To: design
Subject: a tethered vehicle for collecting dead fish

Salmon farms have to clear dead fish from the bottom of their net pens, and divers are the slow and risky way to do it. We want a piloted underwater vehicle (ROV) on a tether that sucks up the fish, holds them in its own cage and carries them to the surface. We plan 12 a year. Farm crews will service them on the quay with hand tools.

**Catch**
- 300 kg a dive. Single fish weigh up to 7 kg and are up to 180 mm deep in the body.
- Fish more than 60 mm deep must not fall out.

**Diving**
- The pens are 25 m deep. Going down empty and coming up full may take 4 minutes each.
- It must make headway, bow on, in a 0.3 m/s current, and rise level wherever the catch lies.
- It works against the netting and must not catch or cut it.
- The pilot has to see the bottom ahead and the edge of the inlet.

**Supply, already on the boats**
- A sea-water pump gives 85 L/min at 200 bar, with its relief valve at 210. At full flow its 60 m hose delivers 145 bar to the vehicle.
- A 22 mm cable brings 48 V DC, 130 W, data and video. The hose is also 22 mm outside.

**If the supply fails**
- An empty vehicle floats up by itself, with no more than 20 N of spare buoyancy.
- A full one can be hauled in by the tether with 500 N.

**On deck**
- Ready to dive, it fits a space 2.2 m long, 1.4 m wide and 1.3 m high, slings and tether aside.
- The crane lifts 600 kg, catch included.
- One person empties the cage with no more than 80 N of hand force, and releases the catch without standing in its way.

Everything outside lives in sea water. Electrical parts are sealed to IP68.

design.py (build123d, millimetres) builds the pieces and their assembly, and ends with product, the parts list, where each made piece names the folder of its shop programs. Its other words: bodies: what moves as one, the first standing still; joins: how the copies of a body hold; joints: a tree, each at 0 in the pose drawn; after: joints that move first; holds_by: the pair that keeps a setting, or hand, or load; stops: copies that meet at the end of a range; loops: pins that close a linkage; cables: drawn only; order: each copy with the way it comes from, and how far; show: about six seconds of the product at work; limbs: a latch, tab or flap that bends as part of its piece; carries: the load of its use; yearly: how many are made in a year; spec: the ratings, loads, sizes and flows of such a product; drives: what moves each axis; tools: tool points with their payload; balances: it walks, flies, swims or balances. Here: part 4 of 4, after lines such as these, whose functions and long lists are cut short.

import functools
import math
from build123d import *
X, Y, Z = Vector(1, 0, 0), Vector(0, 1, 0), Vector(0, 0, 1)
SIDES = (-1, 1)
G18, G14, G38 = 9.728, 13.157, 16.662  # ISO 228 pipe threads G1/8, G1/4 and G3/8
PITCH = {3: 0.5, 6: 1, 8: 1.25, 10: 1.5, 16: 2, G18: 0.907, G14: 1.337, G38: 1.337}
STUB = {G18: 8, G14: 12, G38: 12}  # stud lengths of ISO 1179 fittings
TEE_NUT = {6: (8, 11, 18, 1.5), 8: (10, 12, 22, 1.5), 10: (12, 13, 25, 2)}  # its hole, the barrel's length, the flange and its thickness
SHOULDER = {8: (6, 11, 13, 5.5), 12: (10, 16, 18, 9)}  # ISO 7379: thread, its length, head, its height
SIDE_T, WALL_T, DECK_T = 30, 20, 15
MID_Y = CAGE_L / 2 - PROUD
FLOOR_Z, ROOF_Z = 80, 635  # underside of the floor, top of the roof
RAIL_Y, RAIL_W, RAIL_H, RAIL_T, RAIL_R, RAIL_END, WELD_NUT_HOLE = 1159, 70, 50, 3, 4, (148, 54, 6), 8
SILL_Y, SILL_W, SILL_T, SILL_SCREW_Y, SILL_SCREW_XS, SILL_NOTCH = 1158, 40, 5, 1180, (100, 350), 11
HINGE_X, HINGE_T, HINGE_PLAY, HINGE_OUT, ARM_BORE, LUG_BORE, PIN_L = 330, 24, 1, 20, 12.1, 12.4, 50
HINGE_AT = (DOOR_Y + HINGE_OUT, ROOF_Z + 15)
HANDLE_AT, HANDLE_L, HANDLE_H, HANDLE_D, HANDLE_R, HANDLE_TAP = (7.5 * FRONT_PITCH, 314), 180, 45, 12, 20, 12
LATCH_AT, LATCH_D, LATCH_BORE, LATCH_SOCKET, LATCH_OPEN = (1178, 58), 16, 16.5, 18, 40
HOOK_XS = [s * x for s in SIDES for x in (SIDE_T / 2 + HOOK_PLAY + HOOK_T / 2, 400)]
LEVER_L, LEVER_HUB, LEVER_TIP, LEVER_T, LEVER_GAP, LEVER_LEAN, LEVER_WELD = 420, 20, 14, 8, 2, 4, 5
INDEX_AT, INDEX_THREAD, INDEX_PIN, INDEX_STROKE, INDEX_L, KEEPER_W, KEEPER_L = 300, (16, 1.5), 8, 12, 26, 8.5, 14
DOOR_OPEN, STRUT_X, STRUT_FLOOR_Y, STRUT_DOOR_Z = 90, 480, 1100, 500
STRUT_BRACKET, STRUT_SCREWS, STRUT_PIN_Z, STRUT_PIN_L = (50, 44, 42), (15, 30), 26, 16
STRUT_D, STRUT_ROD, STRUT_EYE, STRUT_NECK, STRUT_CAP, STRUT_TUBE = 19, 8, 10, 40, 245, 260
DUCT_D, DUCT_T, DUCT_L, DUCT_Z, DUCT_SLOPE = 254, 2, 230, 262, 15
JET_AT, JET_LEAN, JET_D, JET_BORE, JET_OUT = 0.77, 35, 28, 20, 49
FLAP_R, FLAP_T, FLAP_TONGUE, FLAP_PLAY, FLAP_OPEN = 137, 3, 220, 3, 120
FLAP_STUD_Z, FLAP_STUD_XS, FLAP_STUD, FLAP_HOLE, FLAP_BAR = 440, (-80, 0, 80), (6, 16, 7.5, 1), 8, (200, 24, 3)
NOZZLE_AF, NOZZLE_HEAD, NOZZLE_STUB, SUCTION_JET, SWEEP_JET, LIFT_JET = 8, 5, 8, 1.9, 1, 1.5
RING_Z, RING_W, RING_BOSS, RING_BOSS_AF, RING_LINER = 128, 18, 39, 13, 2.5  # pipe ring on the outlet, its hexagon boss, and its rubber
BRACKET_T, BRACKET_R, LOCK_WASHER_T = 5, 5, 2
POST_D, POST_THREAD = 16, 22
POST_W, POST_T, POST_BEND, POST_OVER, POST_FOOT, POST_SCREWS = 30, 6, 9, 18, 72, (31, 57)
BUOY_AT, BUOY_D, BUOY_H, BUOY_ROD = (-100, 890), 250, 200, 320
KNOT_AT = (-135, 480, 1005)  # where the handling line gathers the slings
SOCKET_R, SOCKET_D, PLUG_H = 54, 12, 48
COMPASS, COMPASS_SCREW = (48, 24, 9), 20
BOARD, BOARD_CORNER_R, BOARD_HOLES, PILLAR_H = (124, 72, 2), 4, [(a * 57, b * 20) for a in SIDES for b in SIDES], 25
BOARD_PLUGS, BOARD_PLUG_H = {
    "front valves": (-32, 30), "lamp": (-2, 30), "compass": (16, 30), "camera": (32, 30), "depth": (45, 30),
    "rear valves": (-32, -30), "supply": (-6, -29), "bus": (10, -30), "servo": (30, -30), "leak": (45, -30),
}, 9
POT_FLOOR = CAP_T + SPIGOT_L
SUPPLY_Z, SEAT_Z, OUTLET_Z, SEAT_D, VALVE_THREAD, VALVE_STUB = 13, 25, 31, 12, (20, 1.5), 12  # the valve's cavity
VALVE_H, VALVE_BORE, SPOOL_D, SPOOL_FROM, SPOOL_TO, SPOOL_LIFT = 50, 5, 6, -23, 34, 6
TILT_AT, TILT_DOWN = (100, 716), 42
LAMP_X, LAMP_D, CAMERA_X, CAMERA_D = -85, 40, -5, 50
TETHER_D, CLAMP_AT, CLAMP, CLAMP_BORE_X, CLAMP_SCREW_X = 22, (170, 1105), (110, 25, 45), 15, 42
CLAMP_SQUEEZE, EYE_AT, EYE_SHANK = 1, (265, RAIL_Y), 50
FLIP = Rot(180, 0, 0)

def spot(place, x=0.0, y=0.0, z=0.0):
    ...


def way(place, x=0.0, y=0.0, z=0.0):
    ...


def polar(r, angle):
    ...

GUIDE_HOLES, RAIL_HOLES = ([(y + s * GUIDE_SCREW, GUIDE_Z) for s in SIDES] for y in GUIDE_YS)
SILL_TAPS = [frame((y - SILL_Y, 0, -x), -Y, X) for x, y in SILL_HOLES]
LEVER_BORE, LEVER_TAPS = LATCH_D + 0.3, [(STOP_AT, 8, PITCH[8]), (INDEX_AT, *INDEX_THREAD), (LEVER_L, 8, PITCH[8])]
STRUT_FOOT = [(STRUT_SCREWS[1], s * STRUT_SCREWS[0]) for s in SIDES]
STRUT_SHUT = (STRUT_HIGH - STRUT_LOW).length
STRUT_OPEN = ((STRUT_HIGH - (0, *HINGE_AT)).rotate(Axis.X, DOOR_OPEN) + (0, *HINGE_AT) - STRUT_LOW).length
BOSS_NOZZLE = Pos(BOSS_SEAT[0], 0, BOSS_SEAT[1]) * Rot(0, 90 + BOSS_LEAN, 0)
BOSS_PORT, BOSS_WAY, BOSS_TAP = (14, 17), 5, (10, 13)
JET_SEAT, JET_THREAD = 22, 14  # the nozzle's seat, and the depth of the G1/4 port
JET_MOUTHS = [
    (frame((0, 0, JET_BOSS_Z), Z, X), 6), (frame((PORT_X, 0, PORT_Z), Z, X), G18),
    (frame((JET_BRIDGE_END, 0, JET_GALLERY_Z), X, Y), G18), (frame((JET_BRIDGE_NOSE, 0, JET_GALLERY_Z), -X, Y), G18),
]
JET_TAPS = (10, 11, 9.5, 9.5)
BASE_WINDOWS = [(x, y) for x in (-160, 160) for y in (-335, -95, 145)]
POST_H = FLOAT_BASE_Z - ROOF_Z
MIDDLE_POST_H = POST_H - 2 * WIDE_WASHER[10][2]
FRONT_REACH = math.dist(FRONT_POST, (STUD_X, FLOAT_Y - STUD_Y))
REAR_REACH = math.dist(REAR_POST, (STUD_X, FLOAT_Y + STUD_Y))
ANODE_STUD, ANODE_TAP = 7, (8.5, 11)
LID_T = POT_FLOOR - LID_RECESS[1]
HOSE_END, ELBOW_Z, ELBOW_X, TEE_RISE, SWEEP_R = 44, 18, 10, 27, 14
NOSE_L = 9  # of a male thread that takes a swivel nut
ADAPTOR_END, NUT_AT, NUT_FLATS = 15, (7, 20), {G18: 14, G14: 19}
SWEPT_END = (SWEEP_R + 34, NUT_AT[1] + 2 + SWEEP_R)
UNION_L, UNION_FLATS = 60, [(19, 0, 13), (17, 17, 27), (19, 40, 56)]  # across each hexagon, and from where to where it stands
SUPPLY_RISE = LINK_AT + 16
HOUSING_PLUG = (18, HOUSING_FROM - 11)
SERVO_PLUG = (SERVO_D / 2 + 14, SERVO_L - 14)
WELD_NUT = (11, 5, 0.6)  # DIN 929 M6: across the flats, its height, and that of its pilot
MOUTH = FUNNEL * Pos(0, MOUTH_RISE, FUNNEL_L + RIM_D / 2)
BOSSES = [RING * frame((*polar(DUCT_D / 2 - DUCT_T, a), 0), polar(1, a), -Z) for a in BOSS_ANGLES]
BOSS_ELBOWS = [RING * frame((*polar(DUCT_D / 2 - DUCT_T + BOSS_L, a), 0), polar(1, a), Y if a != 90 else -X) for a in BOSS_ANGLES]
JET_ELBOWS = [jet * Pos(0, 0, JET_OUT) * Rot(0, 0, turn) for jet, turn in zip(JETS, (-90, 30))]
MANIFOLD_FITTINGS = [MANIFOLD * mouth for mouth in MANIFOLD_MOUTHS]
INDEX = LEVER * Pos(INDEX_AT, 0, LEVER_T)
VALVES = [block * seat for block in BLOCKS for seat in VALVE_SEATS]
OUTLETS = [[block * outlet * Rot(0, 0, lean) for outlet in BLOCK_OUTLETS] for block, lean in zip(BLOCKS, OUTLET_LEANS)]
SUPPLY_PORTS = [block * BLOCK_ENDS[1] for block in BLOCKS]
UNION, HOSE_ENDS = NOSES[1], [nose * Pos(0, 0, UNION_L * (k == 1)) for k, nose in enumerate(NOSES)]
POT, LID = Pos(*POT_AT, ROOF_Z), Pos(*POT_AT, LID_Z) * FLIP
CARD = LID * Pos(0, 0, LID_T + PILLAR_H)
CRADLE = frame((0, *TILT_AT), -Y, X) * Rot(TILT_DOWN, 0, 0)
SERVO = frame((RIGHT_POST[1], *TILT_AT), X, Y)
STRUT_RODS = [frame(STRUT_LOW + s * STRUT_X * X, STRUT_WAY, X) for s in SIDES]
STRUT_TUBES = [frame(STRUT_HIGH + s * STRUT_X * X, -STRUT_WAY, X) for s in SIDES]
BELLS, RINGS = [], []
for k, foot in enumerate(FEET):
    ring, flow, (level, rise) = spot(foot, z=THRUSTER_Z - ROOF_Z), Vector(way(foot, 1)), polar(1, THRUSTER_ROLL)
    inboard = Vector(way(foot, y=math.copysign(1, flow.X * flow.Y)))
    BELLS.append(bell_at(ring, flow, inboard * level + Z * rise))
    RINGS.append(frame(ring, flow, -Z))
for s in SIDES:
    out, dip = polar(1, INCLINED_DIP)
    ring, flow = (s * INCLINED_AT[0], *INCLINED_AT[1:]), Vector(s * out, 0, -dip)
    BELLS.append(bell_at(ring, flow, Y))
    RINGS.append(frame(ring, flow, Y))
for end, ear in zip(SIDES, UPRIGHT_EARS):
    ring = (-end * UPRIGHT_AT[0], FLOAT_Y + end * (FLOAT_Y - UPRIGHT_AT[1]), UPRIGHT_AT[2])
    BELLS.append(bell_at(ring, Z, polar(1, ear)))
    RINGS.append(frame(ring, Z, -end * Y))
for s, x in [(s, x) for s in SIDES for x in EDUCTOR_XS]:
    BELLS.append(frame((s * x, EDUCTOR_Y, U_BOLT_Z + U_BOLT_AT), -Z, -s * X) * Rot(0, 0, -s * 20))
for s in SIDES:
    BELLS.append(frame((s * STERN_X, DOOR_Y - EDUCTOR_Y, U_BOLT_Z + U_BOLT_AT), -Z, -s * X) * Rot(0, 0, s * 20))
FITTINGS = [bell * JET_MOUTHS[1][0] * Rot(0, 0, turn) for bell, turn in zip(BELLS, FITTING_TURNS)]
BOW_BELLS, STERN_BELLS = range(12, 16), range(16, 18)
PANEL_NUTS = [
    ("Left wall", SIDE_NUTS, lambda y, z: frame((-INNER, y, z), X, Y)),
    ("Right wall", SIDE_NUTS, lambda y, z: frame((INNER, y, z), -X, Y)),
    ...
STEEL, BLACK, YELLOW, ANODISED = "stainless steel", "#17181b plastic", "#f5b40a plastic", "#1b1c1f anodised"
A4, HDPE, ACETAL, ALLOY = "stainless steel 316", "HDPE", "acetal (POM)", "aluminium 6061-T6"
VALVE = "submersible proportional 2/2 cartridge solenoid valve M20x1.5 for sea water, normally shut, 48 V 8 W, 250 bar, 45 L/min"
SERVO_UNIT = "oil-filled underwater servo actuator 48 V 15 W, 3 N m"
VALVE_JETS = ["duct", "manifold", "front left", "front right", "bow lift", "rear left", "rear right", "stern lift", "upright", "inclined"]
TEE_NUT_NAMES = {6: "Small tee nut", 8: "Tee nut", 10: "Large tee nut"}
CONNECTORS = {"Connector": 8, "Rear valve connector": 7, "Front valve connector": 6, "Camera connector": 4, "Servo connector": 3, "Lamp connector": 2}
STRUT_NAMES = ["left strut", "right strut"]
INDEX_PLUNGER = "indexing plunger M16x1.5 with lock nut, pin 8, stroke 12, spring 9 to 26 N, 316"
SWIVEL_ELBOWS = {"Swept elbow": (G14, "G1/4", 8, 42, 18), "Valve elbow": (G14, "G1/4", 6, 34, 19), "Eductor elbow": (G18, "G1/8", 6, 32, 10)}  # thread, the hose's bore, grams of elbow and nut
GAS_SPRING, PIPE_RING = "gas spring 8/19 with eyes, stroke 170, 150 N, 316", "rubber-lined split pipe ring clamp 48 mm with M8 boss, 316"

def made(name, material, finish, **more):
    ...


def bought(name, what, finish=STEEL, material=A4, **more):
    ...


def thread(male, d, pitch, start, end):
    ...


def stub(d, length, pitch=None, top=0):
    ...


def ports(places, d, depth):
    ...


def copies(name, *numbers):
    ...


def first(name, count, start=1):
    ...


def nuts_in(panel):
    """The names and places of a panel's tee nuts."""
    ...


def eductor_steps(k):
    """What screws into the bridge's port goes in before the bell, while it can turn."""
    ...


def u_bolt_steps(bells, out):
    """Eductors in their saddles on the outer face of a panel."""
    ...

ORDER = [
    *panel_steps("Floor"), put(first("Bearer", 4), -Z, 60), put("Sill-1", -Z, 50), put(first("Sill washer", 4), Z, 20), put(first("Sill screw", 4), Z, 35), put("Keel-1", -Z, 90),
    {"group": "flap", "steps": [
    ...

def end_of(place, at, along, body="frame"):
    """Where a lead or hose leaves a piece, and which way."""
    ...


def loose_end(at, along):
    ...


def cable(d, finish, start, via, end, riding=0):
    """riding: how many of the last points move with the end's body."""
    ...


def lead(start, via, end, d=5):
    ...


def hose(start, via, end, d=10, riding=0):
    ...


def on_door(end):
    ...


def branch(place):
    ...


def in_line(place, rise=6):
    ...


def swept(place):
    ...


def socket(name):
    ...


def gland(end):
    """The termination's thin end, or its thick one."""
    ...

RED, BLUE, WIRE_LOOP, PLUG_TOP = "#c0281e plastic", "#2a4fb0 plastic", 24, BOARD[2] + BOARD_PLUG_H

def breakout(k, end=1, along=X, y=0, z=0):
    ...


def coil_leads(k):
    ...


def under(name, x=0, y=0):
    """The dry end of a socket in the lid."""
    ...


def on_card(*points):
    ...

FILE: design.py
def to_plug(name, start, via=(), d=2.5, finish=BLUE, shift=0):
    """Round the board's edge and back up into a keyed plug; lid, board and wires come out of the pot as one."""
    x, y = BOARD_PLUGS[name]
    loop = [(x + shift, y + math.copysign(WIRE_LOOP, y) * (1 + math.cos(a)) / 2, PLUG_TOP + WIRE_LOOP / 2 * math.sin(a)) for a in map(math.radians, (0, 60, 120))]
    return cable(d, finish, start, on_card(*via, *loop), end_of(CARD, (x + shift, y, PLUG_TOP), Z))


POT_WIRES = [
    *[to_plug(name, under(name)) for name in ("front valves", "rear valves", "lamp", "camera", "servo")],
    to_plug("supply", under("tether", -4), d=2, finish=RED, shift=-2.5), to_plug("supply", under("tether", -1.5), d=2, finish=BLACK, shift=2.5), to_plug("bus", under("tether", 1.5), d=2),
    to_plug("depth", under("depth"), [(54, 4, -12), (52, 14, -8), (48, 32, -8), (46, 49, -3)], 2),
    to_plug("compass", end_of(LID, (8, COMPASS[1] / 2, LID_T + 6), Y), [(12, 32, -17), (16, 50, -6)], 2),
    cable(2, BLUE, under("camera", -4), on_card((30, 32, -12), (24, 18, -8), (16, -15, -8), (8, -42, -9), (4.5, -51, -14)), under("tether", 4)),  # video
    cable(2, BLUE, end_of(CARD, (*BOARD_PLUGS["leak"], PLUG_TOP), Z), [], end_of(POT * FLIP, (*BOARD_PLUGS["leak"], -POT_FLOOR - 1), -Z)),  # its bared ends are the leak probe
]

# The tether's centre line, from the clamp to the tail of the figure of eight on deck; the supply hose is taped to it.
COIL = [
    (175, 1205, 668), (270, 1320, 702), (450, 1385, 698), (630, 1440, 590), (700, 1570, 260), (610, 1900, 26), (230, 2350, 24), (-220, 2560, 30), (-620, 2620, 42), (-1200, 2790, 76), (-1470, 2880, 90), (-1910, 2850, 120), (-2170, 2480, 125),
    (-2310, 1880, 120), (-2300, 1280, 115), (-2160, 890, 110), (-1920, 790, 110), (-1560, 770, 112), (-1230, 690, 105), (-970, 640, 90), (-850, 720, 75), (-930, 880, 85), (-1180, 1220, 90),
    (-1440, 1620, 100), (-1790, 2080, 100), (-2110, 2100, 65), (-2410, 2340, 45), (-2580, 2700, 45), (-2560, 3340, 65), (-2440, 3660, 75), (-2090, 3530, 70), (-1730, 3240, 50), (-1560, 2750, 45),
    (-1680, 2220, 55), (-1800, 1570, 68), (-1980, 970, 60), (-2060, 590, 55), (-1920, 330, 60), (-1740, 260, 50), (-1540, 230, 45), (-1300, 220, 70), (-1100, 310, 60), (-990, 530, 50),
    (-1030, 770, 45), (-1220, 1170, 55), (-1590, 1650, 62), (-2000, 2250, 38), (-2390, 2750, 35), (-2340, 3200, 35), (-1930, 3120, 35), (-1760, 2530, 24), (-1760, 1900, 24), (-1810, 1340, 40),
    (-1920, 800, 70), (-1900, 620, 80), (-1710, 580, 70), (-1400, 570, 70), (-1150, 640, 45), (-1130, 900, 22), (-1400, 1350, 22), (-1830, 1950, 14), (-2300, 2500, 12), (-2480, 3000, 12),
    (-2300, 3420, 12), (-1850, 3300, 12), (-1640, 2700, 12), (-1640, 1900, 12), (-1720, 1200, 14), (-1870, 620, 30), (-1780, 380, 22), (-1550, 170, 20), (-1270, 190, 24), (-1060, 420, 14),
    (-1200, 800, 12), (-1480, 1250, 12), (-1760, 1680, 12), (-1950, 1620, 12), (-2080, 1210, 12), (-2210, 890, 12), (-2290, 590, 12),
]
TAPES = [8, 10, 13, 15, 19, 23, 25, 27, 30, 39, 41, 44]


def strand(side):
    """One of the two lines of the bundle; clear of the deck the tether rides on the hose."""
    centre = [Vector(*CLAMP_AT, ROOF_Z + CLAMP[1]), *map(Vector, COIL)]
    line = [(CLAMP_AT[0] + side * CLAMP_BORE_X, CLAMP_AT[1] + y, ROOF_Z + CLAMP[1]) for y in (-CLAMP[2] / 2, CLAMP[2] / 2)]
    for before, here, after in zip(centre, centre[1:], [*centre[2:], centre[-1]]):
        across, up = polar(side * (TETHER_D + 1) / 2, 60 if 20 < here.Z < 200 and here.X < -1000 else 0)
        line.append(here + (after - before).cross(Z).normalized() * across + Z * up)
    return line


def band_of_tape(here, along, d, length):
    return cable(d, "#aeb2b8 plastic", loose_end(here - along * length / 2, along), [], loose_end(here + along * length / 2, -along))


def tape(k):
    """Round both lines of the bundle."""
    before, here, after = map(Vector, COIL[k - 1:k + 2])
    return band_of_tape(here, ((here - before).normalized() + (after - here).normalized()).normalized(), 2 * TETHER_D + 2, 48)


def wrap(line, k):
    """Round a hose where it would chafe on the cage."""
    _, here, along = line["through"][k]
    return band_of_tape(Vector(here), Vector(along), line["d"] + 3, 24)


TETHER, SUPPLY_HOSE = strand(1), strand(-1)
SUPPLY_BENDS = [(-205, 835, 738), (-175, 882, 730), (-130, 914, 718), (-65, 931, 702), (0, 936, 688), (73, 954, 673), (115, 984, 665), (145, 1030, 661)]
TAIL = Vector(COIL[-2]) - Vector(COIL[-1])
KNOT = Vector(KNOT_AT)
HANDLING_LINE = [
    *[KNOT + Vector(x, *polar(r, a)) for x, r, a in ((5, 40, 300), (-5, 42, 30), (-15, 42, 120), (-25, 40, 210), (-35, 40, 300), (-45, 44, 30), (-60, 52, 100), (-95, 60, 140))],
    (-272, 400, 1012), (-290, 270, 985), (-303, 140, 955), (-305, 40, 890), (-270, -45, 800), (-232, -115, 690), (-230, -190, 570), (-250, -260, 470), (-280, -300, 390), (-335, -340, 280), (-378, -370, 150), (-375, -405, 45), (-365, -490, 8),
]

FRONT_LOOP = [(291, 357, 736), (330, 369, 741), (369, 360, 745), (399, 332, 746), (411, 293, 745), (402, 251, 741), (361, 202, 733)]
REAR_LOOP = [(383, 732, 734), (412, 692, 749), (417, 665, 754), (409, 636, 755)]
BOW_HOSES = [
    hose(swept(OUTLETS[0][4]), [
        (-277, 610, 665), (-280, 536, 644), (-279, 456, 642), (-273, 382, 642), (-266, 311, 644), (-261, 239, 647), (-263, 167, 650), (-261, 92, 658), (-239, 31, 672),
        (-185, -15, 684), (-125, -43, 666), (-103, -59, 621), (-124, -70, 564), (-202, -84, 522), (-314, -118, 504), (-422, -168, 491), (-448, -188, 440), (-428, -178, 377),
    ], branch(FITTINGS[13])),
    hose(in_line(OUTLETS[0][5]), [
        (-56, 660, 736), (25, 642, 693), (103, 610, 658), (177, 563, 643), (243, 500, 642), (300, 427, 642), (350, 351, 642), (396, 270, 645),
        (432, 186, 660), (448, 98, 678), (436, 15, 674), (396, -42, 629), (321, -76, 543), (253, -131, 462), (279, -150, 386),
    ], branch(FITTINGS[15])),
]

# Rails. The surface unit, left out, gives 48 V DC (SELV) down the tether through a 6 A breaker and a latching stop that also cuts the pump.
#   The tether's eight cores pass the termination and its whip to the pot: 48 V doubled, the RS-485 pair and the camera's video pair.
#   48 V, 2.5 A with all on, behind the board's 5 A fuse: ten valve coils (0.17 A each, five to a lead) and the lamp (0.42 A), each on a
#   low-side switch with its own flywheel diode; the tilt servo (0.3 A) on a 1 A fuse and a pulse output. With the stop pressed, every valve shuts.
#   12 V 0.2 A from the board: the camera. 5 V 0.1 A: the processor, the bus, the depth sensor, the compass and the leak probe.
# Water. The deck pump, left out, gives 85 L/min at 200 bar through a strainer, with its relief at 210. The 60 m hose loses 56 bar of that, and a
#   valve with its hoses 15, which leaves 130 bar. A bell's thrust goes with the square of its flow, and the pilot's control shares the flow.
#   300 kg of fish weigh 124 N in the sea, and the control trims the lift to where they lie, so that the cage rises level:
#   spread evenly (y = 610): 40 L/min to the bow (82 N at y = -52), 28 to the stern (80 N at 1272), 17 to the inclined bells (21 N at 830): 183 N at y = 630;
#   packed against the door (y = 800 to 900): 29 L/min to the bow (43 N), 28 to the stern (80 N), 28 to the inclined bells (58 N): 181 N at y = 820.
#   The hoses are thermoplastic ones with a polyester braid, to SAE 100R18, 210 bar, which weigh almost nothing in the sea
#   and bend to R 45 (6 bore), R 50 (8 bore) and R 90 (12 bore).
#   Those off the valve blocks keep R 75 on the roof, and the supply hose R 130.
CABLES = [
    cable(TETHER_D, "#f2d21b rubber", gland(1), TETHER[:-1], loose_end(TETHER[-1], TAIL)),
    hose(in_line(SUPPLY_PORTS[0], SUPPLY_RISE), [*SUPPLY_BENDS, *SUPPLY_HOSE[:-1]], loose_end(SUPPLY_HOSE[-1], TAIL), TETHER_D),
    cable(6, "steel", loose_end((EYE_AT[0] + 4, EYE_AT[1] + 14, ROOF_Z + 35), (-1, 0.1, 0)), [(240, 1196, 676), (246, 1245, 686)], loose_end(TETHER[3], (-0.3, -1, -0.1))),  # lanyard of the tether grip
    *map(tape, TAPES),
    cable(14, "#5fd3c0 fabric", loose_end(KNOT + Vector(15, -40, -18), (-0.2, 1, -0.6)), HANDLING_LINE, loose_end((-330, -640, 7), (-0.3, 1, 0))),
    # Suction hoses
    hose(swept(OUTLETS[0][0]), [
        (-272, 456, 663), (-257, 363, 643), (-246, 277, 650), (-247, 202, 643), (-250, 121, 651), (-225, 35, 670),
        (-189, -24, 653), (-151, -70, 594), (-147, -106, 542), (-191, -190, 470), (-175, -223, 392),
    ], in_line(HOSE_ENDS[1], 0), 12),
    hose(swept(OUTLETS[0][1]), [(-267, 493, 661), (-232, 406, 642), (-187, 348, 651), (-129, 302, 651), (-61, 261, 646), (9, 220, 643), (73, 172, 643), (120, 112, 647)], branch(MANIFOLD_FITTINGS[4]), 12),
    hose(swept(MANIFOLD_FITTINGS[0]), [(16, -25, 491), (-23, -47, 435), (-92, -82, 401), (-150, -145, 375), (-159, -200, 320)], branch(BOSS_ELBOWS[2]), 12),
    hose(in_line(MANIFOLD_FITTINGS[1]), [(53, -41, 447), (-28, -125, 404), (-107, -213, 383), (-175, -304, 363), (-237, -402, 342), (-288, -490, 291)], branch(JET_ELBOWS[0]), 12),
    hose(in_line(MANIFOLD_FITTINGS[2]), [(123, -28, 444), (111, -77, 365), (133, -148, 305), (190, -206, 263), (260, -243, 229), (325, -298, 208), (349, -409, 222)], branch(JET_ELBOWS[1]), 12),
    hose(swept(MANIFOLD_FITTINGS[3]), [(184, -30, 487), (140, -83, 420), (133, -171, 373), (146, -206, 323)], branch(BOSS_ELBOWS[0]), 12),
    # Bow lift: each of the valve's two outlets feeds an outer bell on the front wall, and through it the inner one across the duct
    *BOW_HOSES, *[wrap(line, k) for line, places in zip(BOW_HOSES, ((10, 13), (11, 13))) for k in places],
    hose(in_line(FITTINGS[13], TEE_RISE), [(-346, -79, 235), (-248, -88, 195), (-145, -98, 177), (-63, -97, 115), (2, -94, 94), (71, -90, 103), (138, -84, 149), (183, -78, 227)], in_line(FITTINGS[14])),
    hose(in_line(FITTINGS[15], TEE_RISE), [(351, -76, 211), (292, -75, 137), (208, -75, 90), (112, -76, 73), (16, -77, 86), (-68, -78, 123), (-136, -78, 182), (-181, -77, 250)], in_line(FITTINGS[12])),
    # Stern lift: the hose crosses to the door at the hinges' axis, and only straightens as the door opens
    hose(swept(OUTLETS[1][2]), [
        (-189, 484, 662), (-200, 577, 644), (-207, 676, 642), (-191, 767, 642), (-148, 853, 643), (-90, 935, 645), (-31, 1016, 660),
        (17, 1105, 681), (40, 1195, 672), (32, 1262, 605), (14, 1293, 513), (-22, 1300, 428), (-78, 1298, 372),
    ], on_door(branch(FITTINGS[16])), riding=4),
    hose(on_door(in_line(FITTINGS[16], TEE_RISE)), [(-181, 1296, 250), (-136, 1296, 218), (-74, 1296, 217), (-11, 1296, 248), (49, 1296, 294), (102, 1296, 325)], on_door(swept(FITTINGS[17])), riding=6),
    # To each corner pair, and from its first bell to its second
    hose(swept(OUTLETS[0][2]), [(-268, 553, 678), (-245, 519, 652), (-207, 468, 642), (-176, 411, 644), (-163, 361, 654), (-167, 323, 673)], branch(FITTINGS[2])),
    hose(swept(OUTLETS[0][3]), [(-271, 576, 668), (-254, 508, 644), (-222, 425, 643), (-175, 357, 642), (-115, 314, 642), (-45, 298, 643), (32, 304, 642), (101, 313, 650), (151, 311, 670)], branch(FITTINGS[3])),
    hose(swept(OUTLETS[1][0]), [(-187, 383, 677), (-192, 451, 652), (-203, 525, 643), (-218, 600, 643), (-239, 668, 651), (-267, 723, 670)], branch(FITTINGS[6])),
    hose(swept(OUTLETS[1][1]), [(-173, 422, 673), (-135, 481, 648), (-74, 541, 644), (-13, 583, 642), (55, 622, 642), (121, 657, 642), (186, 691, 647), (248, 726, 665)], branch(FITTINGS[7])),
    *[hose(in_line(FITTINGS[2 + k], TEE_RISE), [(s * x, y, z) for x, y, z in FRONT_LOOP], in_line(FITTINGS[k])) for k, s in enumerate(SIDES)],
    *[hose(in_line(FITTINGS[6 + k], TEE_RISE), [(s * x, y, z) for x, y, z in REAR_LOOP], swept(FITTINGS[4 + k])) for k, s in enumerate(SIDES)],
    # To each inclined bell
    hose(swept(OUTLETS[1][4]), [(-182, 558, 660), (-184, 641, 642), (-200, 734, 653), (-228, 801, 648), (-271, 857, 642), (-318, 893, 644), (-356, 910, 658), (-389, 915, 682)], swept(FITTINGS[8])),
    hose(in_line(OUTLETS[1][5]), [(3, 475, 748), (63, 546, 698), (110, 622, 666), (151, 692, 649), (194, 756, 643), (243, 818, 642), (302, 876, 643), (348, 904, 653), (385, 914, 677)], swept(FITTINGS[9])),
    # To the rear upright bell, and from it to the front one
    hose(swept(OUTLETS[1][3]), [(-189, 502, 676), (-193, 574, 655), (-183, 656, 654), (-154, 736, 664), (-113, 811, 683), (-70, 880, 710), (-31, 949, 740), (-5, 1019, 764)], branch(FITTINGS[11])),
    hose(in_line(FITTINGS[11], TEE_RISE), [
        (59, 1140, 918), (170, 1122, 911), (218, 1071, 796), (185, 995, 705), (141, 917, 662), (102, 838, 645), (67, 751, 642), (37, 655, 649),
        (14, 556, 658), (8, 459, 654), (22, 370, 654), (46, 288, 672), (62, 220, 720), (73, 155, 774),
    ], swept(FITTINGS[10])),
    # Leads
    lead(end_of(CRADLE, (LAMP_X, *HOUSING_PLUG), Y, "cradle"), [(-80, 105, 810), (-55, 150, 830), (10, 240, 814), (113, 373, 820)], socket("lamp")),
    lead(end_of(CRADLE, (CAMERA_X, *HOUSING_PLUG), Y, "cradle"), [(0, 105, 810), (28, 150, 830), (108, 241, 814), (162, 387, 820)], socket("camera")),
    lead(end_of(SERVO, (0, *SERVO_PLUG), Y), [(112, 107, 767), (184, 280, 816), (200, 439, 827), (178, 493, 814)], socket("servo")),
    lead(gland(-1), [(184, 811, 676), (180, 758, 718), (171, 705, 775), (155, 641, 825), (136, 558, 833)], socket("tether"), 10),
    lead(breakout(0), [(-18, 574, 826)], socket("rear valves"), 8),
    lead(breakout(1), [(65, 414, 822)], socket("front valves"), 8),
    *coil_leads(0), *coil_leads(1), *POT_WIRES,
]


def jets(*names):
    """These valves open, and all the others shut."""
    return {f"{name} valve": SPOOL_LIFT * (name in names) for name in VALVE_JETS}


product = {
    "name": "Mortality-recovery ROV",
    "yearly": 12,
    "balances": True,  # it swims
    "pieces": {
        **{k: v for name in (
            "Left wall", "Right wall", "Front wall", "Floor", "Roof", "Keel", "Bearer", "Name plate", "Sling guide", "Door", "Hinge arm", "Hinge lug", "Flap backing",
        ) for k, v in made(name, HDPE, BLACK).items()},
        **{k: v for name in (
            "Latch shaft", "Latch hook", "Mounting plate", "Duct", "Nozzle ring", "Funnel top", "Funnel bottom", "Rim", "Sight mesh", "Mesh frame", "Flap bar", "Manifold", "Roof rail",
            "Thruster foot", "Inclined bracket", "Ring keeper", "Upright bracket", "U-bolt", "Saddle", "Valve block", "Valve stand", "Link pipe",
        ) for k, v in made(name, A4, STEEL).items()},
        **{k: v for name, reach in (("Front post", FRONT_REACH), ("Rear post", REAR_REACH)) for k, v in made(name, A4, STEEL, threads=ports([Pos(reach, 0, POST_H)], 10, POST_T)).items()},
        **made("Middle post", A4, STEEL, threads=ports([FLIP, Pos(0, 0, MIDDLE_POST_H)], 10, POST_THREAD)),
        **made("Rail end", A4, STEEL, threads=ports([Pos(*p, RAIL_END[2]) for p in RAIL_HOLES], 8, RAIL_END[2])),
        **made("Strut bracket", A4, STEEL, threads=ports([Pos(*p, BRACKET_T) for p in STRUT_FOOT], 6, BRACKET_T)),
        **made("Sill", A4, STEEL, threads=ports(SILL_TAPS, 6, SILL_T)),
        **made("Latch lever", A4, STEEL, threads=[thread(False, d, pitch, (at, 0, LEVER_T), (at, 0, 0)) for at, d, pitch in LEVER_TAPS]),
        **made("Flap", "rubber EPDM", "black rubber"),
        **made("Duct boss", A4, STEEL, threads=ports([BOSS_NOZZLE], 6, BOSS_TAP[0])),
        **made("Jet boss", A4, STEEL, threads=[thread(False, 6, 1, (0, 0, JET_SEAT), (0, 0, JET_OUT - JET_THREAD - 4))]),
        **{k: v for name in ("Suction nozzle", "Sweep nozzle", "Lift nozzle") for k, v in made(name, A4, STEEL, threads=stub(6, NOZZLE_STUB)).items()},
        **made("Bell", "PP-GF30", "#202124 plastic"),
        **made("Jet bridge", A4, "#1b1c1f paint", threads=ports([JET_MOUTHS[0][0]], 6, JET_TAPS[0])),
        **made("Tether clamp", ACETAL, BLACK),
        **made("Pot base", ALLOY, ANODISED),
        **made("Pot tube", ALLOY, ANODISED),
        **made("Pot lid", ALLOY, ANODISED),
        **made("Node board", "FR4", "green"),
        **made("Camera stand", "PA12", "#f0d816 plastic"),
        **made("Camera cradle", "PA12", "#f0d816 plastic"),
        **made("Float skin", "ASA", YELLOW),
        **made("Float core", "foam", "#d8d2b8 plastic"),
        **made("Float pad", "foam", "#d8d2b8 plastic"),
        **made("Float base", "ASA", YELLOW),
        **{k: v for what, names in {
            "ISO4762 M3x6": ["Board screw"], "ISO4762 M3x8": ["Module screw"], "ISO4762 M6x12": ["Block screw"], "ISO4762 M6x16": ["Stand screw"],
            "ISO4762 M6x20": ["Bracket screw", "Foot screw", "Termination screw"], "ISO4762 M6x25": ["Camera stand screw", "Strut screw", "Pot bolt"],
            "ISO4762 M6x30": ["Manifold screw", "Door screw", "Handle screw"], "ISO4762 M6x100": ["Tie screw"], "ISO4762 M8x10": ["Stop screw"],
            "ISO4762 M8x30": ["Stem screw"], "ISO4762 M8x55": ["Guide screw"], "ISO4762 M8x65": ["Rail screw"],
            "ISO7380 M6x20": ["Backing screw"], "ISO7380 M6x25": ["Sill screw"], "ISO4017 M6x25": ["Upright bolt"], "ISO4017 M6x55": ["Weight bolt"], "ISO4017 M6x60": ["Arm bolt"],
            "ISO4017 M8x16": ["Ring bolt"], "ISO4017 M8x20": ["Post screw"], "ISO4017 M8x60": ["Lug bolt"], "ISO4017 M8x70": ["Clamp bolt"],
            "ISO4017 M10x25": ["Plate bolt"], "ISO4017 M10x35": ["Post bolt", "Float bolt"], "TAPPING 4.2x19": ["Servo screw"], "TAPPING 4.2x25": ["Jet bridge screw"],
            "ROD M10x45": ["Float stud"], f"ROD M12x{BUOY_ROD}": ["Buoy rod"], "DIN1587 M10": ["Float nut"],
            "ISO7040 M6": ["U-bolt nut", "Strut nut", "Backing nut", "Flap nut"], "ISO7040 M10": ["Hinge nut"], "ISO7040 M12": ["Buoy nut"], "ISO7040 M16": ["Eye nut"],
            "ISO7089 M6": ["Tie washer", "Strut washer", "Backing washer"], "ISO7089 M8": ["Clamp washer", "Guide washer"],
            "ISO7089 M10": ["Plate washer", "Float washer", "Hinge washer"], "ISO7089 M12": ["Buoy washer"], "ISO7089 M16": ["Eye washer"],
        }.items() for name in names for k, v in bought(name, what).items()},
        **{k: v for (d, grams), names in {
            (6, 2.8): ["U-bolt washer", "Weight washer", "Arm washer", "Panel washer", "Camera stand washer", "Sill washer", "Handle washer"], (8, 6.3): ["Lug washer"], (10, 12): ["Post washer"], (16, 41): ["Eye seat"],
        }.items() for name in names for k, v in bought(name, f"large washer ISO 7093 M{d}, A4", grams=grams).items()},
        **{k: v for (d, name), grams in zip(TEE_NUT_NAMES.items(), (4.5, 6.5, 10)) for k, v in bought(
            name, f"flanged tee nut M{d} with knurled barrel, A4", grams=grams, threads=ports([Pos(0, 0, TEE_NUT[d][3])], d, TEE_NUT[d][3] + TEE_NUT[d][1]),
        ).items()},
        **bought("Rail nut", "hexagon weld nut DIN 929 M6, A4", grams=3, threads=ports([Pos(0, 0, WELD_NUT[1])], 6, sum(WELD_NUT[1:]))),
        **bought("Cradle insert", "INSERT M6x10"),
        **bought("Pot seal", "ORING 145x3", "black rubber", "rubber NBR"),
        **bought("Hinge pin", "shoulder screw ISO 7379 12 x 50 M10, A4", grams=72, threads=stub(*SHOULDER[12][:2], top=-PIN_L)),
        **bought("Stay pin", "self-locking ball-lock pin 8 x 50 with push button, 316", grams=45),
        **bought("Strut pin", "shoulder screw ISO 7379 8 x 16 M6, A4", grams=14, threads=stub(*SHOULDER[8][:2], top=-STRUT_PIN_L)),
        **bought("Strut tube", GAS_SPRING, grams=210),
        **bought("Strut rod", GAS_SPRING, grams=150),
        **bought("Lock washer", "wedge-lock washer pair M8, A4", grams=1.2),
        **bought("Tilt pin", "shoulder screw ISO 7379 8 x 50 M6, A4", grams=28, threads=stub(*SHOULDER[8][:2], top=-50)),
        **bought("Latch knob", "fixed handle 22 x 54 with M8 stud, A4", BLACK, "PA6", grams=32, threads=stub(8, LEVER_T)),
        **bought("Index body", INDEX_PLUNGER, grams=52, threads=stub(INDEX_THREAD[0], LEVER_T, INDEX_THREAD[1])),
        **bought("Index pin", INDEX_PLUNGER, BLACK, grams=28),
        **bought("Hook pin", "slotted spring pin ISO 8752 5 x 26, A4", grams=2.5),
        **bought("Door handle", "bow handle 12 x 180, tapped M6, 316", grams=220, threads=ports([Pos(s * HANDLE_L / 2, 0) * FLIP for s in SIDES], 6, HANDLE_TAP)),
        **bought("Flap stud", "capacitor-discharge weld stud ISO 13918 PT M6x16, A4", grams=3, threads=stub(6, FLAP_STUD[1] - 2, top=FLAP_STUD[1])),
        **bought("Trim weight", "lead trim weight 3.2 kg", "#6f7378 paint", "lead", grams=3200),
        **bought("Elbow", "adjustable elbow adaptor G1/4 with seal, to G1/4 male, 316, 250 bar", grams=50, threads=[*stub(G14, STUB[G14]), thread(True, G14, PITCH[G14], (ELBOW_X + NOSE_L, 0, ELBOW_Z), (ELBOW_X - 1, 0, ELBOW_Z))]),
        **bought("Union", "extension union with G1/4 swivel nut, to G1/4 male, 60 long, 316, 250 bar", grams=85, threads=ports([FLIP], G14, NOSE_L) + stub(G14, NOSE_L + 1, top=UNION_L + NOSE_L)),
        **bought("Hose end", "straight hose end with G1/4 swivel nut, for 8 mm bore hose, 316, 250 bar", grams=42, threads=ports([FLIP], G14, NOSE_L)),
        **{k: v for name, d, size, grams in (("Adaptor", G14, "G1/4", 27), ("Eductor adaptor", G18, "G1/8", 14)) for k, v in bought(
            name, f"straight adaptor {size} with seal, to {size} male, 316, 250 bar", grams=grams, threads=stub(d, STUB[d]) + stub(d, NOSE_L, top=ADAPTOR_END),
        ).items()},
        **{k: v for name, (d, size, bore, elbow_grams, nut_grams) in SWIVEL_ELBOWS.items() for what in [f"swept 90 degree hose end with {size} swivel nut, for {bore} mm bore hose, 316, 250 bar"] for k, v in {
            **bought(name, what, grams=elbow_grams), **bought(f"{name} nut", what, grams=nut_grams, threads=ports([Pos(0, 0, NUT_AT[0]) * FLIP], d, ADAPTOR_END + 3 - NUT_AT[0])),
        }.items()},
        **bought("Hose tail", "straight hose fitting G1/4 with seal, for 8 mm bore hose, 316, 250 bar", grams=55, threads=stub(G14, STUB[G14])),
        **bought("Eductor tee", "adjustable run tee G1/8 with seal and two swivel hose ends, for 6 mm bore hose, 316, 250 bar", grams=95, threads=stub(G18, STUB[G18])),
        **bought("Eductor tail", "straight hose fitting G1/8 with seal, for 6 mm bore hose, 316, 250 bar", grams=45, threads=stub(G18, STUB[G18])),
        **bought("Valve tail", "straight hose fitting G1/4 with seal, for 6 mm bore hose, 316, 250 bar", grams=50, threads=stub(G14, STUB[G14])),
        **bought("Supply tee", "adjustable run tee G3/8 with seal, swivel end for 12 mm bore hose and compression branch 16S, 316, 250 bar", grams=330, threads=stub(G38, STUB[G38])),
        **bought("Link coupling", "compression stud coupling 16S, G3/8 with seal, 316, 400 bar", grams=140, threads=stub(G38, STUB[G38])),
        **bought("Block plug", "blanking plug G3/8 with seal, 316", grams=22, threads=stub(G38, STUB[G38])),
        **bought("Gallery plug", "blanking plug G1/8 with seal, 316", grams=7, threads=stub(G18, STUB[G18])),
        **bought("Solenoid valve", VALVE, "#2a2326 plastic", grams=260, threads=stub(VALVE_THREAD[0], VALVE_STUB, VALVE_THREAD[1])),
        **bought("Valve spool", VALVE, grams=14),
        **bought("Ring liner", PIPE_RING, "black rubber", "rubber EPDM", grams=8),

        **bought("Pipe ring", PIPE_RING, grams=90, threads=[thread(False, 8, 1.25, (RING_BOSS, 0, 0), (RING_BOSS - 12, 0, 0))]),
        **bought("Compass", "potted heading and motion sensor with compass, gyro and accelerometer, I2C, 5 V 0.2 W", "#26303a plastic", ALLOY, grams=18),
        **bought("Tether termination", "potted tether termination with mounting foot, for 22 mm cable, 8 cores, 300 V 10 A", "black rubber", "TPU", grams=260),
        **bought("Pillar", "hexagon spacer M3 x 25, male and female", "brass", "brass C360", grams=5, threads=[*stub(3, 6), thread(False, 3, 0.5, (0, 0, PILLAR_H), (0, 0, PILLAR_H - 8))]),
        **{k: v for name, contacts in CONNECTORS.items() for k, v in bought(
            name, f"micro wet-mate bulkhead connector M12x1.5 with face seal and straight plug, {contacts} contacts, 300 V 5 A", "black rubber", grams=45, threads=stub(SOCKET_D, LID_T + 2, 1.5),
        ).items()},
        **bought("Depth sensor", "depth and temperature sensor 30 bar, M12x1.5 with face seal, 5 V", "#b02a22 paint", ALLOY, grams=18, threads=stub(SOCKET_D, LID_T + 2, 1.5)),
        **bought("Vent plug", "vacuum-test vent plug M12x1.5 with face seal", ANODISED, ALLOY, grams=12, threads=stub(SOCKET_D, LID_T + 2, 1.5)),
        **bought("Anode", "zinc anode 40 x 16 with M6 stud", "zinc", "zinc", grams=118, threads=stub(6, ANODE_STUD)),
        **bought("Camera", "underwater colour camera 12 V 2 W, 50 x 110", ANODISED, ALLOY, grams=330),
        **bought("Camera glass", "underwater colour camera 12 V 2 W, 50 x 110", "clear", "glass", grams=12),
        **bought("Lamp", "underwater LED lamp 48 V 20 W, 40 x 110", ANODISED, ALLOY, grams=220),
        **bought("Lamp glass", "underwater LED lamp 48 V 20 W, 40 x 110", "clear", "glass", grams=7),
        **bought("Camera band", "worm-drive hose clip 40-60, A4", grams=24),
        **bought("Lamp band", "worm-drive hose clip 32-50, A4", grams=22),
        **bought("Tilt servo", SERVO_UNIT, ANODISED, ALLOY, grams=290),
        **bought("Tilt servo output", SERVO_UNIT, grams=25),
        **bought("Eye bolt", "eye bolt DIN 580 M16 with long shank, A4", grams=320, threads=stub(16, EYE_SHANK)),
        **bought("Buoy", "centre-hole net float 250 x 200", "#9a8248 plastic", "ABS", grams=1500),
        **bought("Front sling", "round sling with eyes, 1 t, 5 m, polyester webbing", "#6a45c8 fabric", "fabric", grams=1000),
        **bought("Rear sling", "round sling with eyes, 1 t, 5 m, polyester webbing, rear", "#6a45c8 fabric", "fabric", grams=1000),
    },
    "bodies": {
        "frame": ["Floor-1"],
        **{f"spool {k + 1}": [f"Valve spool-{k + 1}"] for k in range(len(VALVES))},
        "cradle": [f"{name}-1" for name in ("Camera cradle", "Cradle insert", "Camera", "Camera glass", "Camera band", "Lamp", "Lamp glass", "Lamp band", "Tilt pin", "Tilt servo output")] + ["Camera band-2"],
        "door": [
            "Door-1", *[name for name, _ in nuts_in("Door")], *first("Hinge lug", 2), *first("Lug washer", 4), *first("Lug bolt", 4), "Door handle-1", *first("Handle washer", 2), *first("Handle screw", 2),
            *[name for piece in ("bracket", "pin", "washer", "nut") for name in copies(f"Strut {piece}", 3, 4)], *first("Panel washer", 4, 5), *first("Door screw", 4),
            *[name for step in [*[s for k in STERN_BELLS for s in eductor_steps(k)["steps"]], *u_bolt_steps(STERN_BELLS, Y)] for name in step["put"] if name[0] != "@"],
        ],
        **{f"{part} {k}": [f"Strut {part}-{k}"] for part in ("rod", "tube") for k in (1, 2)},
        "latch": ["Latch shaft-1", *first("Latch hook", len(HOOK_XS)), *first("Hook pin", len(HOOK_XS)), "Latch lever-1", "Stop screw-1", "Latch knob-1", "Index body-1"],
        "index pin": ["Index pin-1"],
    },
    "joins": [
        # Extrusion welds in the polyethylene
        *[[wall, panel, "weld"] for wall in ("Left wall-1", "Right wall-1") for panel in ("Floor-1", "Front wall-1", "Roof-1")],
        *[["Floor-1", other, "weld"] for other in ("Front wall-1", "Keel-1", *first("Bearer", 4))],
        ["Roof-1", "Front wall-1", "weld"], ["Left wall-1", "Name plate-1", "weld"], ["Right wall-1", "Name plate-2", "weld"],
        # TIG welds
        *[["Duct-1", other, "weld"] for other in ("Mounting plate-1", "Funnel top-1", "Funnel bottom-1", *first("Duct boss", 3))],
        *[["Nozzle ring-1", boss, "weld"] for boss in first("Duct boss", 3)],
        *[join for n in (1, 2) for join in (["Roof rail-1", f"Rail end-{n}", "weld"], [f"Inclined bracket-{n}", f"Ring keeper-{n}", "weld"])],
        *[[half, other, "weld"] for half in ("Funnel top-1", "Funnel bottom-1") for other in ("Rim-1", *first("Jet boss", 2))],
        ["Funnel top-1", "Funnel bottom-1", "weld"], ["Funnel top-1", "Sight mesh-1", "weld"], ["Sight mesh-1", "Mesh frame-1", "weld"], ["Latch shaft-1", "Latch lever-1", "weld"],
        *[["Mounting plate-1", stud, "weld"] for stud in first("Flap stud", 3)],  # stud welds, which leave the plate's face unmarked
        *[[f"Hook pin-{k + 1}", other, "press"] for k in range(len(HOOK_XS)) for other in (f"Latch hook-{k + 1}", "Latch shaft-1")],
        *[["Link pipe-1", fitting, "crimp"] for fitting in ("Supply tee-1", "Link coupling-1")],  # each nut closes a cutting ring on the pipe
        *[[name, f"{panel}-1", "press"] for panel in dict.fromkeys(panel for panel, *_ in PANEL_NUTS) for name, _ in nuts_in(panel)],
        *[[nut, "Roof rail-1", "weld"] for nut in first("Rail nut", 4)],  # projection welds, before the rail is pickled
        *[[f"Ring liner-{k + 1}", f"Bell-{k + 1}", "clamp"] for k in range(len(RINGS))],
        *[[f"{unit} band-{n}", other, "clamp"] for unit, n in (("Camera", 1), ("Camera", 2), ("Lamp", 1)) for other in (f"{unit}-1", "Camera cradle-1")],
        ["Cradle insert-1", "Camera cradle-1", "press"],  # knurled, and melted in with a hot tip
        ["Stay pin-1", "Hinge arm-2", "press"],  # a light push fit, drawn by hand; the locking balls keep it from falling out
        *[["Float core-1", other, "glue"] for other in ("Float skin-1", *first("Float pad", len(BASE_WINDOWS)))],
        *[["Float base-1", other, "glue"] for other in ("Float core-1", "Float skin-1")],  # methacrylate, under the core and under the lip
    ],
    "joints": [
        *[{"name": f"{name} valve", "type": "slide", "on": "frame", "moves": f"spool {k + 1}", "at": spot(VALVES[k]), "axis": [0, 0, 1], "range": [0, SPOOL_LIFT]} for k, name in enumerate(VALVE_JETS)],
        {"name": "camera tilt", "type": "hinge", "on": "frame", "moves": "cradle", "at": [0, *TILT_AT], "axis": [1, 0, 0], "range": [-90 - TILT_DOWN, 90 - TILT_DOWN]},
        {"name": "door", "type": "hinge", "on": "frame", "moves": "door", "at": [0, *HINGE_AT], "axis": [1, 0, 0], "range": [0, DOOR_OPEN], "after": {"index pin": INDEX_STROKE, "latch": LATCH_OPEN},
         "holds_by": ["Strut tube-1", "Strut rod-1"]},  # the gas in both struts holds it open
        *[joint for k, name in enumerate(STRUT_NAMES) for joint in (
            {"name": name, "type": "hinge", "on": "frame", "moves": f"rod {k + 1}", "at": spot(STRUT_RODS[k]), "axis": [1, 0, 0]},
            {"name": f"{name} stroke", "type": "slide", "on": f"rod {k + 1}", "moves": f"tube {k + 1}", "at": spot(STRUT_TUBES[k], z=STRUT_CAP), "axis": way(STRUT_RODS[k], z=1), "range": [-4, STRUT_OPEN - STRUT_SHUT]},
        )],
        {"name": "latch", "type": "hinge", "on": "frame", "moves": "latch", "at": [0, *LATCH_AT], "axis": [-1, 0, 0], "range": [0, LATCH_OPEN], "after": {"index pin": INDEX_STROKE},
         "holds_by": ["Index pin-1", "Right wall-1"]},
        {"name": "index pin", "type": "slide", "on": "latch", "moves": "index pin", "at": spot(INDEX), "axis": [1, 0, 0], "range": [0, INDEX_STROKE]},
    ],
    "loops": [{"between": [f"tube {k + 1}", "door"], "at": spot(place), "axis": [1, 0, 0]} for k, place in enumerate(STRUT_TUBES)],
    "limbs": [{
        "name": "flap", "of": "Flap-1", "box": [[-FLAP_R - 1, -FLAP_R - 1, -1], [FLAP_R + 1, FLAP_STUD_Z - DUCT_Z - 25, FLAP_T + 1]],
        "at": [0, FLAP_T, FLAP_STUD_Z - 25], "axis": [1, 0, 0], "range": [0, FLAP_OPEN],
        "with": ["Flap backing-1", *first("Backing washer", 6), *first("Backing screw", 3), *first("Backing nut", 3)],
    }],
    "stops": [
        *[{"joint": f"{name} valve", "at": at, "between": [f"Valve spool-{k + 1}", f"Solenoid valve-{k + 1}"]} for k, name in enumerate(VALVE_JETS) for at in (0, SPOOL_LIFT)],
        {"joint": "door", "at": 0, "between": ["Door-1", "Floor-1"]}, {"joint": "door", "at": DOOR_OPEN, "between": ["Strut tube-1", "Strut rod-1"]},
        {"joint": "latch", "at": 0, "between": ["Latch hook-1", "Door-1"]}, {"joint": "latch", "at": LATCH_OPEN, "between": ["Stop screw-1", "Right wall-1"]},
        {"joint": "index pin", "at": 0, "between": ["Index pin-1", "Index body-1"]},
    ],
    "drives": [
        # Each valve is the drive of a set of bells or of suction jets; its solenoid moves a pressure-balanced spool.
        *[{"joint": f"{name} valve", "by": [f"Solenoid valve-{k + 1}", f"Valve spool-{k + 1}"], "rated": 20, "peak": 25, "speed": 120} for k, name in enumerate(VALVE_JETS)],
        {"joint": "camera tilt", "by": ["Tilt servo-1", "Tilt servo output-1"], "rated": 3, "peak": 3.4, "speed": 60},
    ],
    "tools": [{"on": "Rim-1", "at": spot(MOUTH), "payload_kg": 7}, {"on": "Floor-1", "at": [0, MID_Y, FLOOR_Z + DECK_T], "payload_kg": 300}],
    "carries": [{"on": ["Floor-1"], "newtons": 2950}],
    "cables": CABLES,
    "order": ORDER,
    "show": [
        {"move": {**jets("upright"), "camera tilt": -85}, "seconds": 1.5},  # dive, looking up at the net
        {"move": {**jets("front left", "front right"), "camera tilt": -35}, "seconds": 0.9},  # go ahead and search
        {"move": {**jets("front left", "rear left"), "camera tilt": -14}, "seconds": 0.5},  # sidestep onto the fish, watching the mouth
        {"move": jets("front left", "rear right"), "seconds": 0.4},  # turn
        {"move": {**jets("duct", "manifold"), "flap": 100}, "seconds": 0.8},  # suck it in
        {"move": {**jets("bow lift", "stern lift", "inclined"), "flap": 0}, "seconds": 0.7},  # rise
        {"move": {**jets(), "index pin": INDEX_STROKE}, "seconds": 0.3},
        {"move": {"latch": LATCH_OPEN}, "seconds": 0.4},
        {"move": {"door": DOOR_OPEN}, "seconds": 1.2},  # empty the cage
    ],
    "spec": {
        "grams": 165000,
        "volts": 48, "watts": 130, "ip": 68,
        "loads": [
            *[{"in": name, "bar": 210} for name in ("Valve block-1", "Link pipe-1", "Manifold-1", "Duct boss-1", "Jet boss-1", "Jet bridge-1")],
            {"joint": "latch", "newton_metres": 16},  # the full catch against the door
        ],
        "flows": [
            {"of": "sea water", "bar": 145, "in": spot(SUPPLY_PORTS[0], z=SUPPLY_RISE + HOSE_END - 4), "out": spot(OUTLETS[1][2], SWEPT_END[0] - 2, 0, SWEPT_END[1]),
             "open": {"stern lift valve": SPOOL_LIFT}, "shut": {"stern lift valve": 0}, "bore": 3},
            {"of": "sea water", "bar": 75, "in": spot(HOSE_ENDS[1], z=HOSE_END - 2), "out": spot(BOSSES[1] * BOSS_NOZZLE, z=NOZZLE_HEAD - 1), "bore": 1.5},
            {"of": "sea water", "bar": 130, "in": spot(FITTINGS[12], z=HOSE_END), "out": spot(BELLS[12] * JET_MOUTHS[0][0], z=NOZZLE_HEAD - 1), "bore": 1.2},
        ],
    },
}
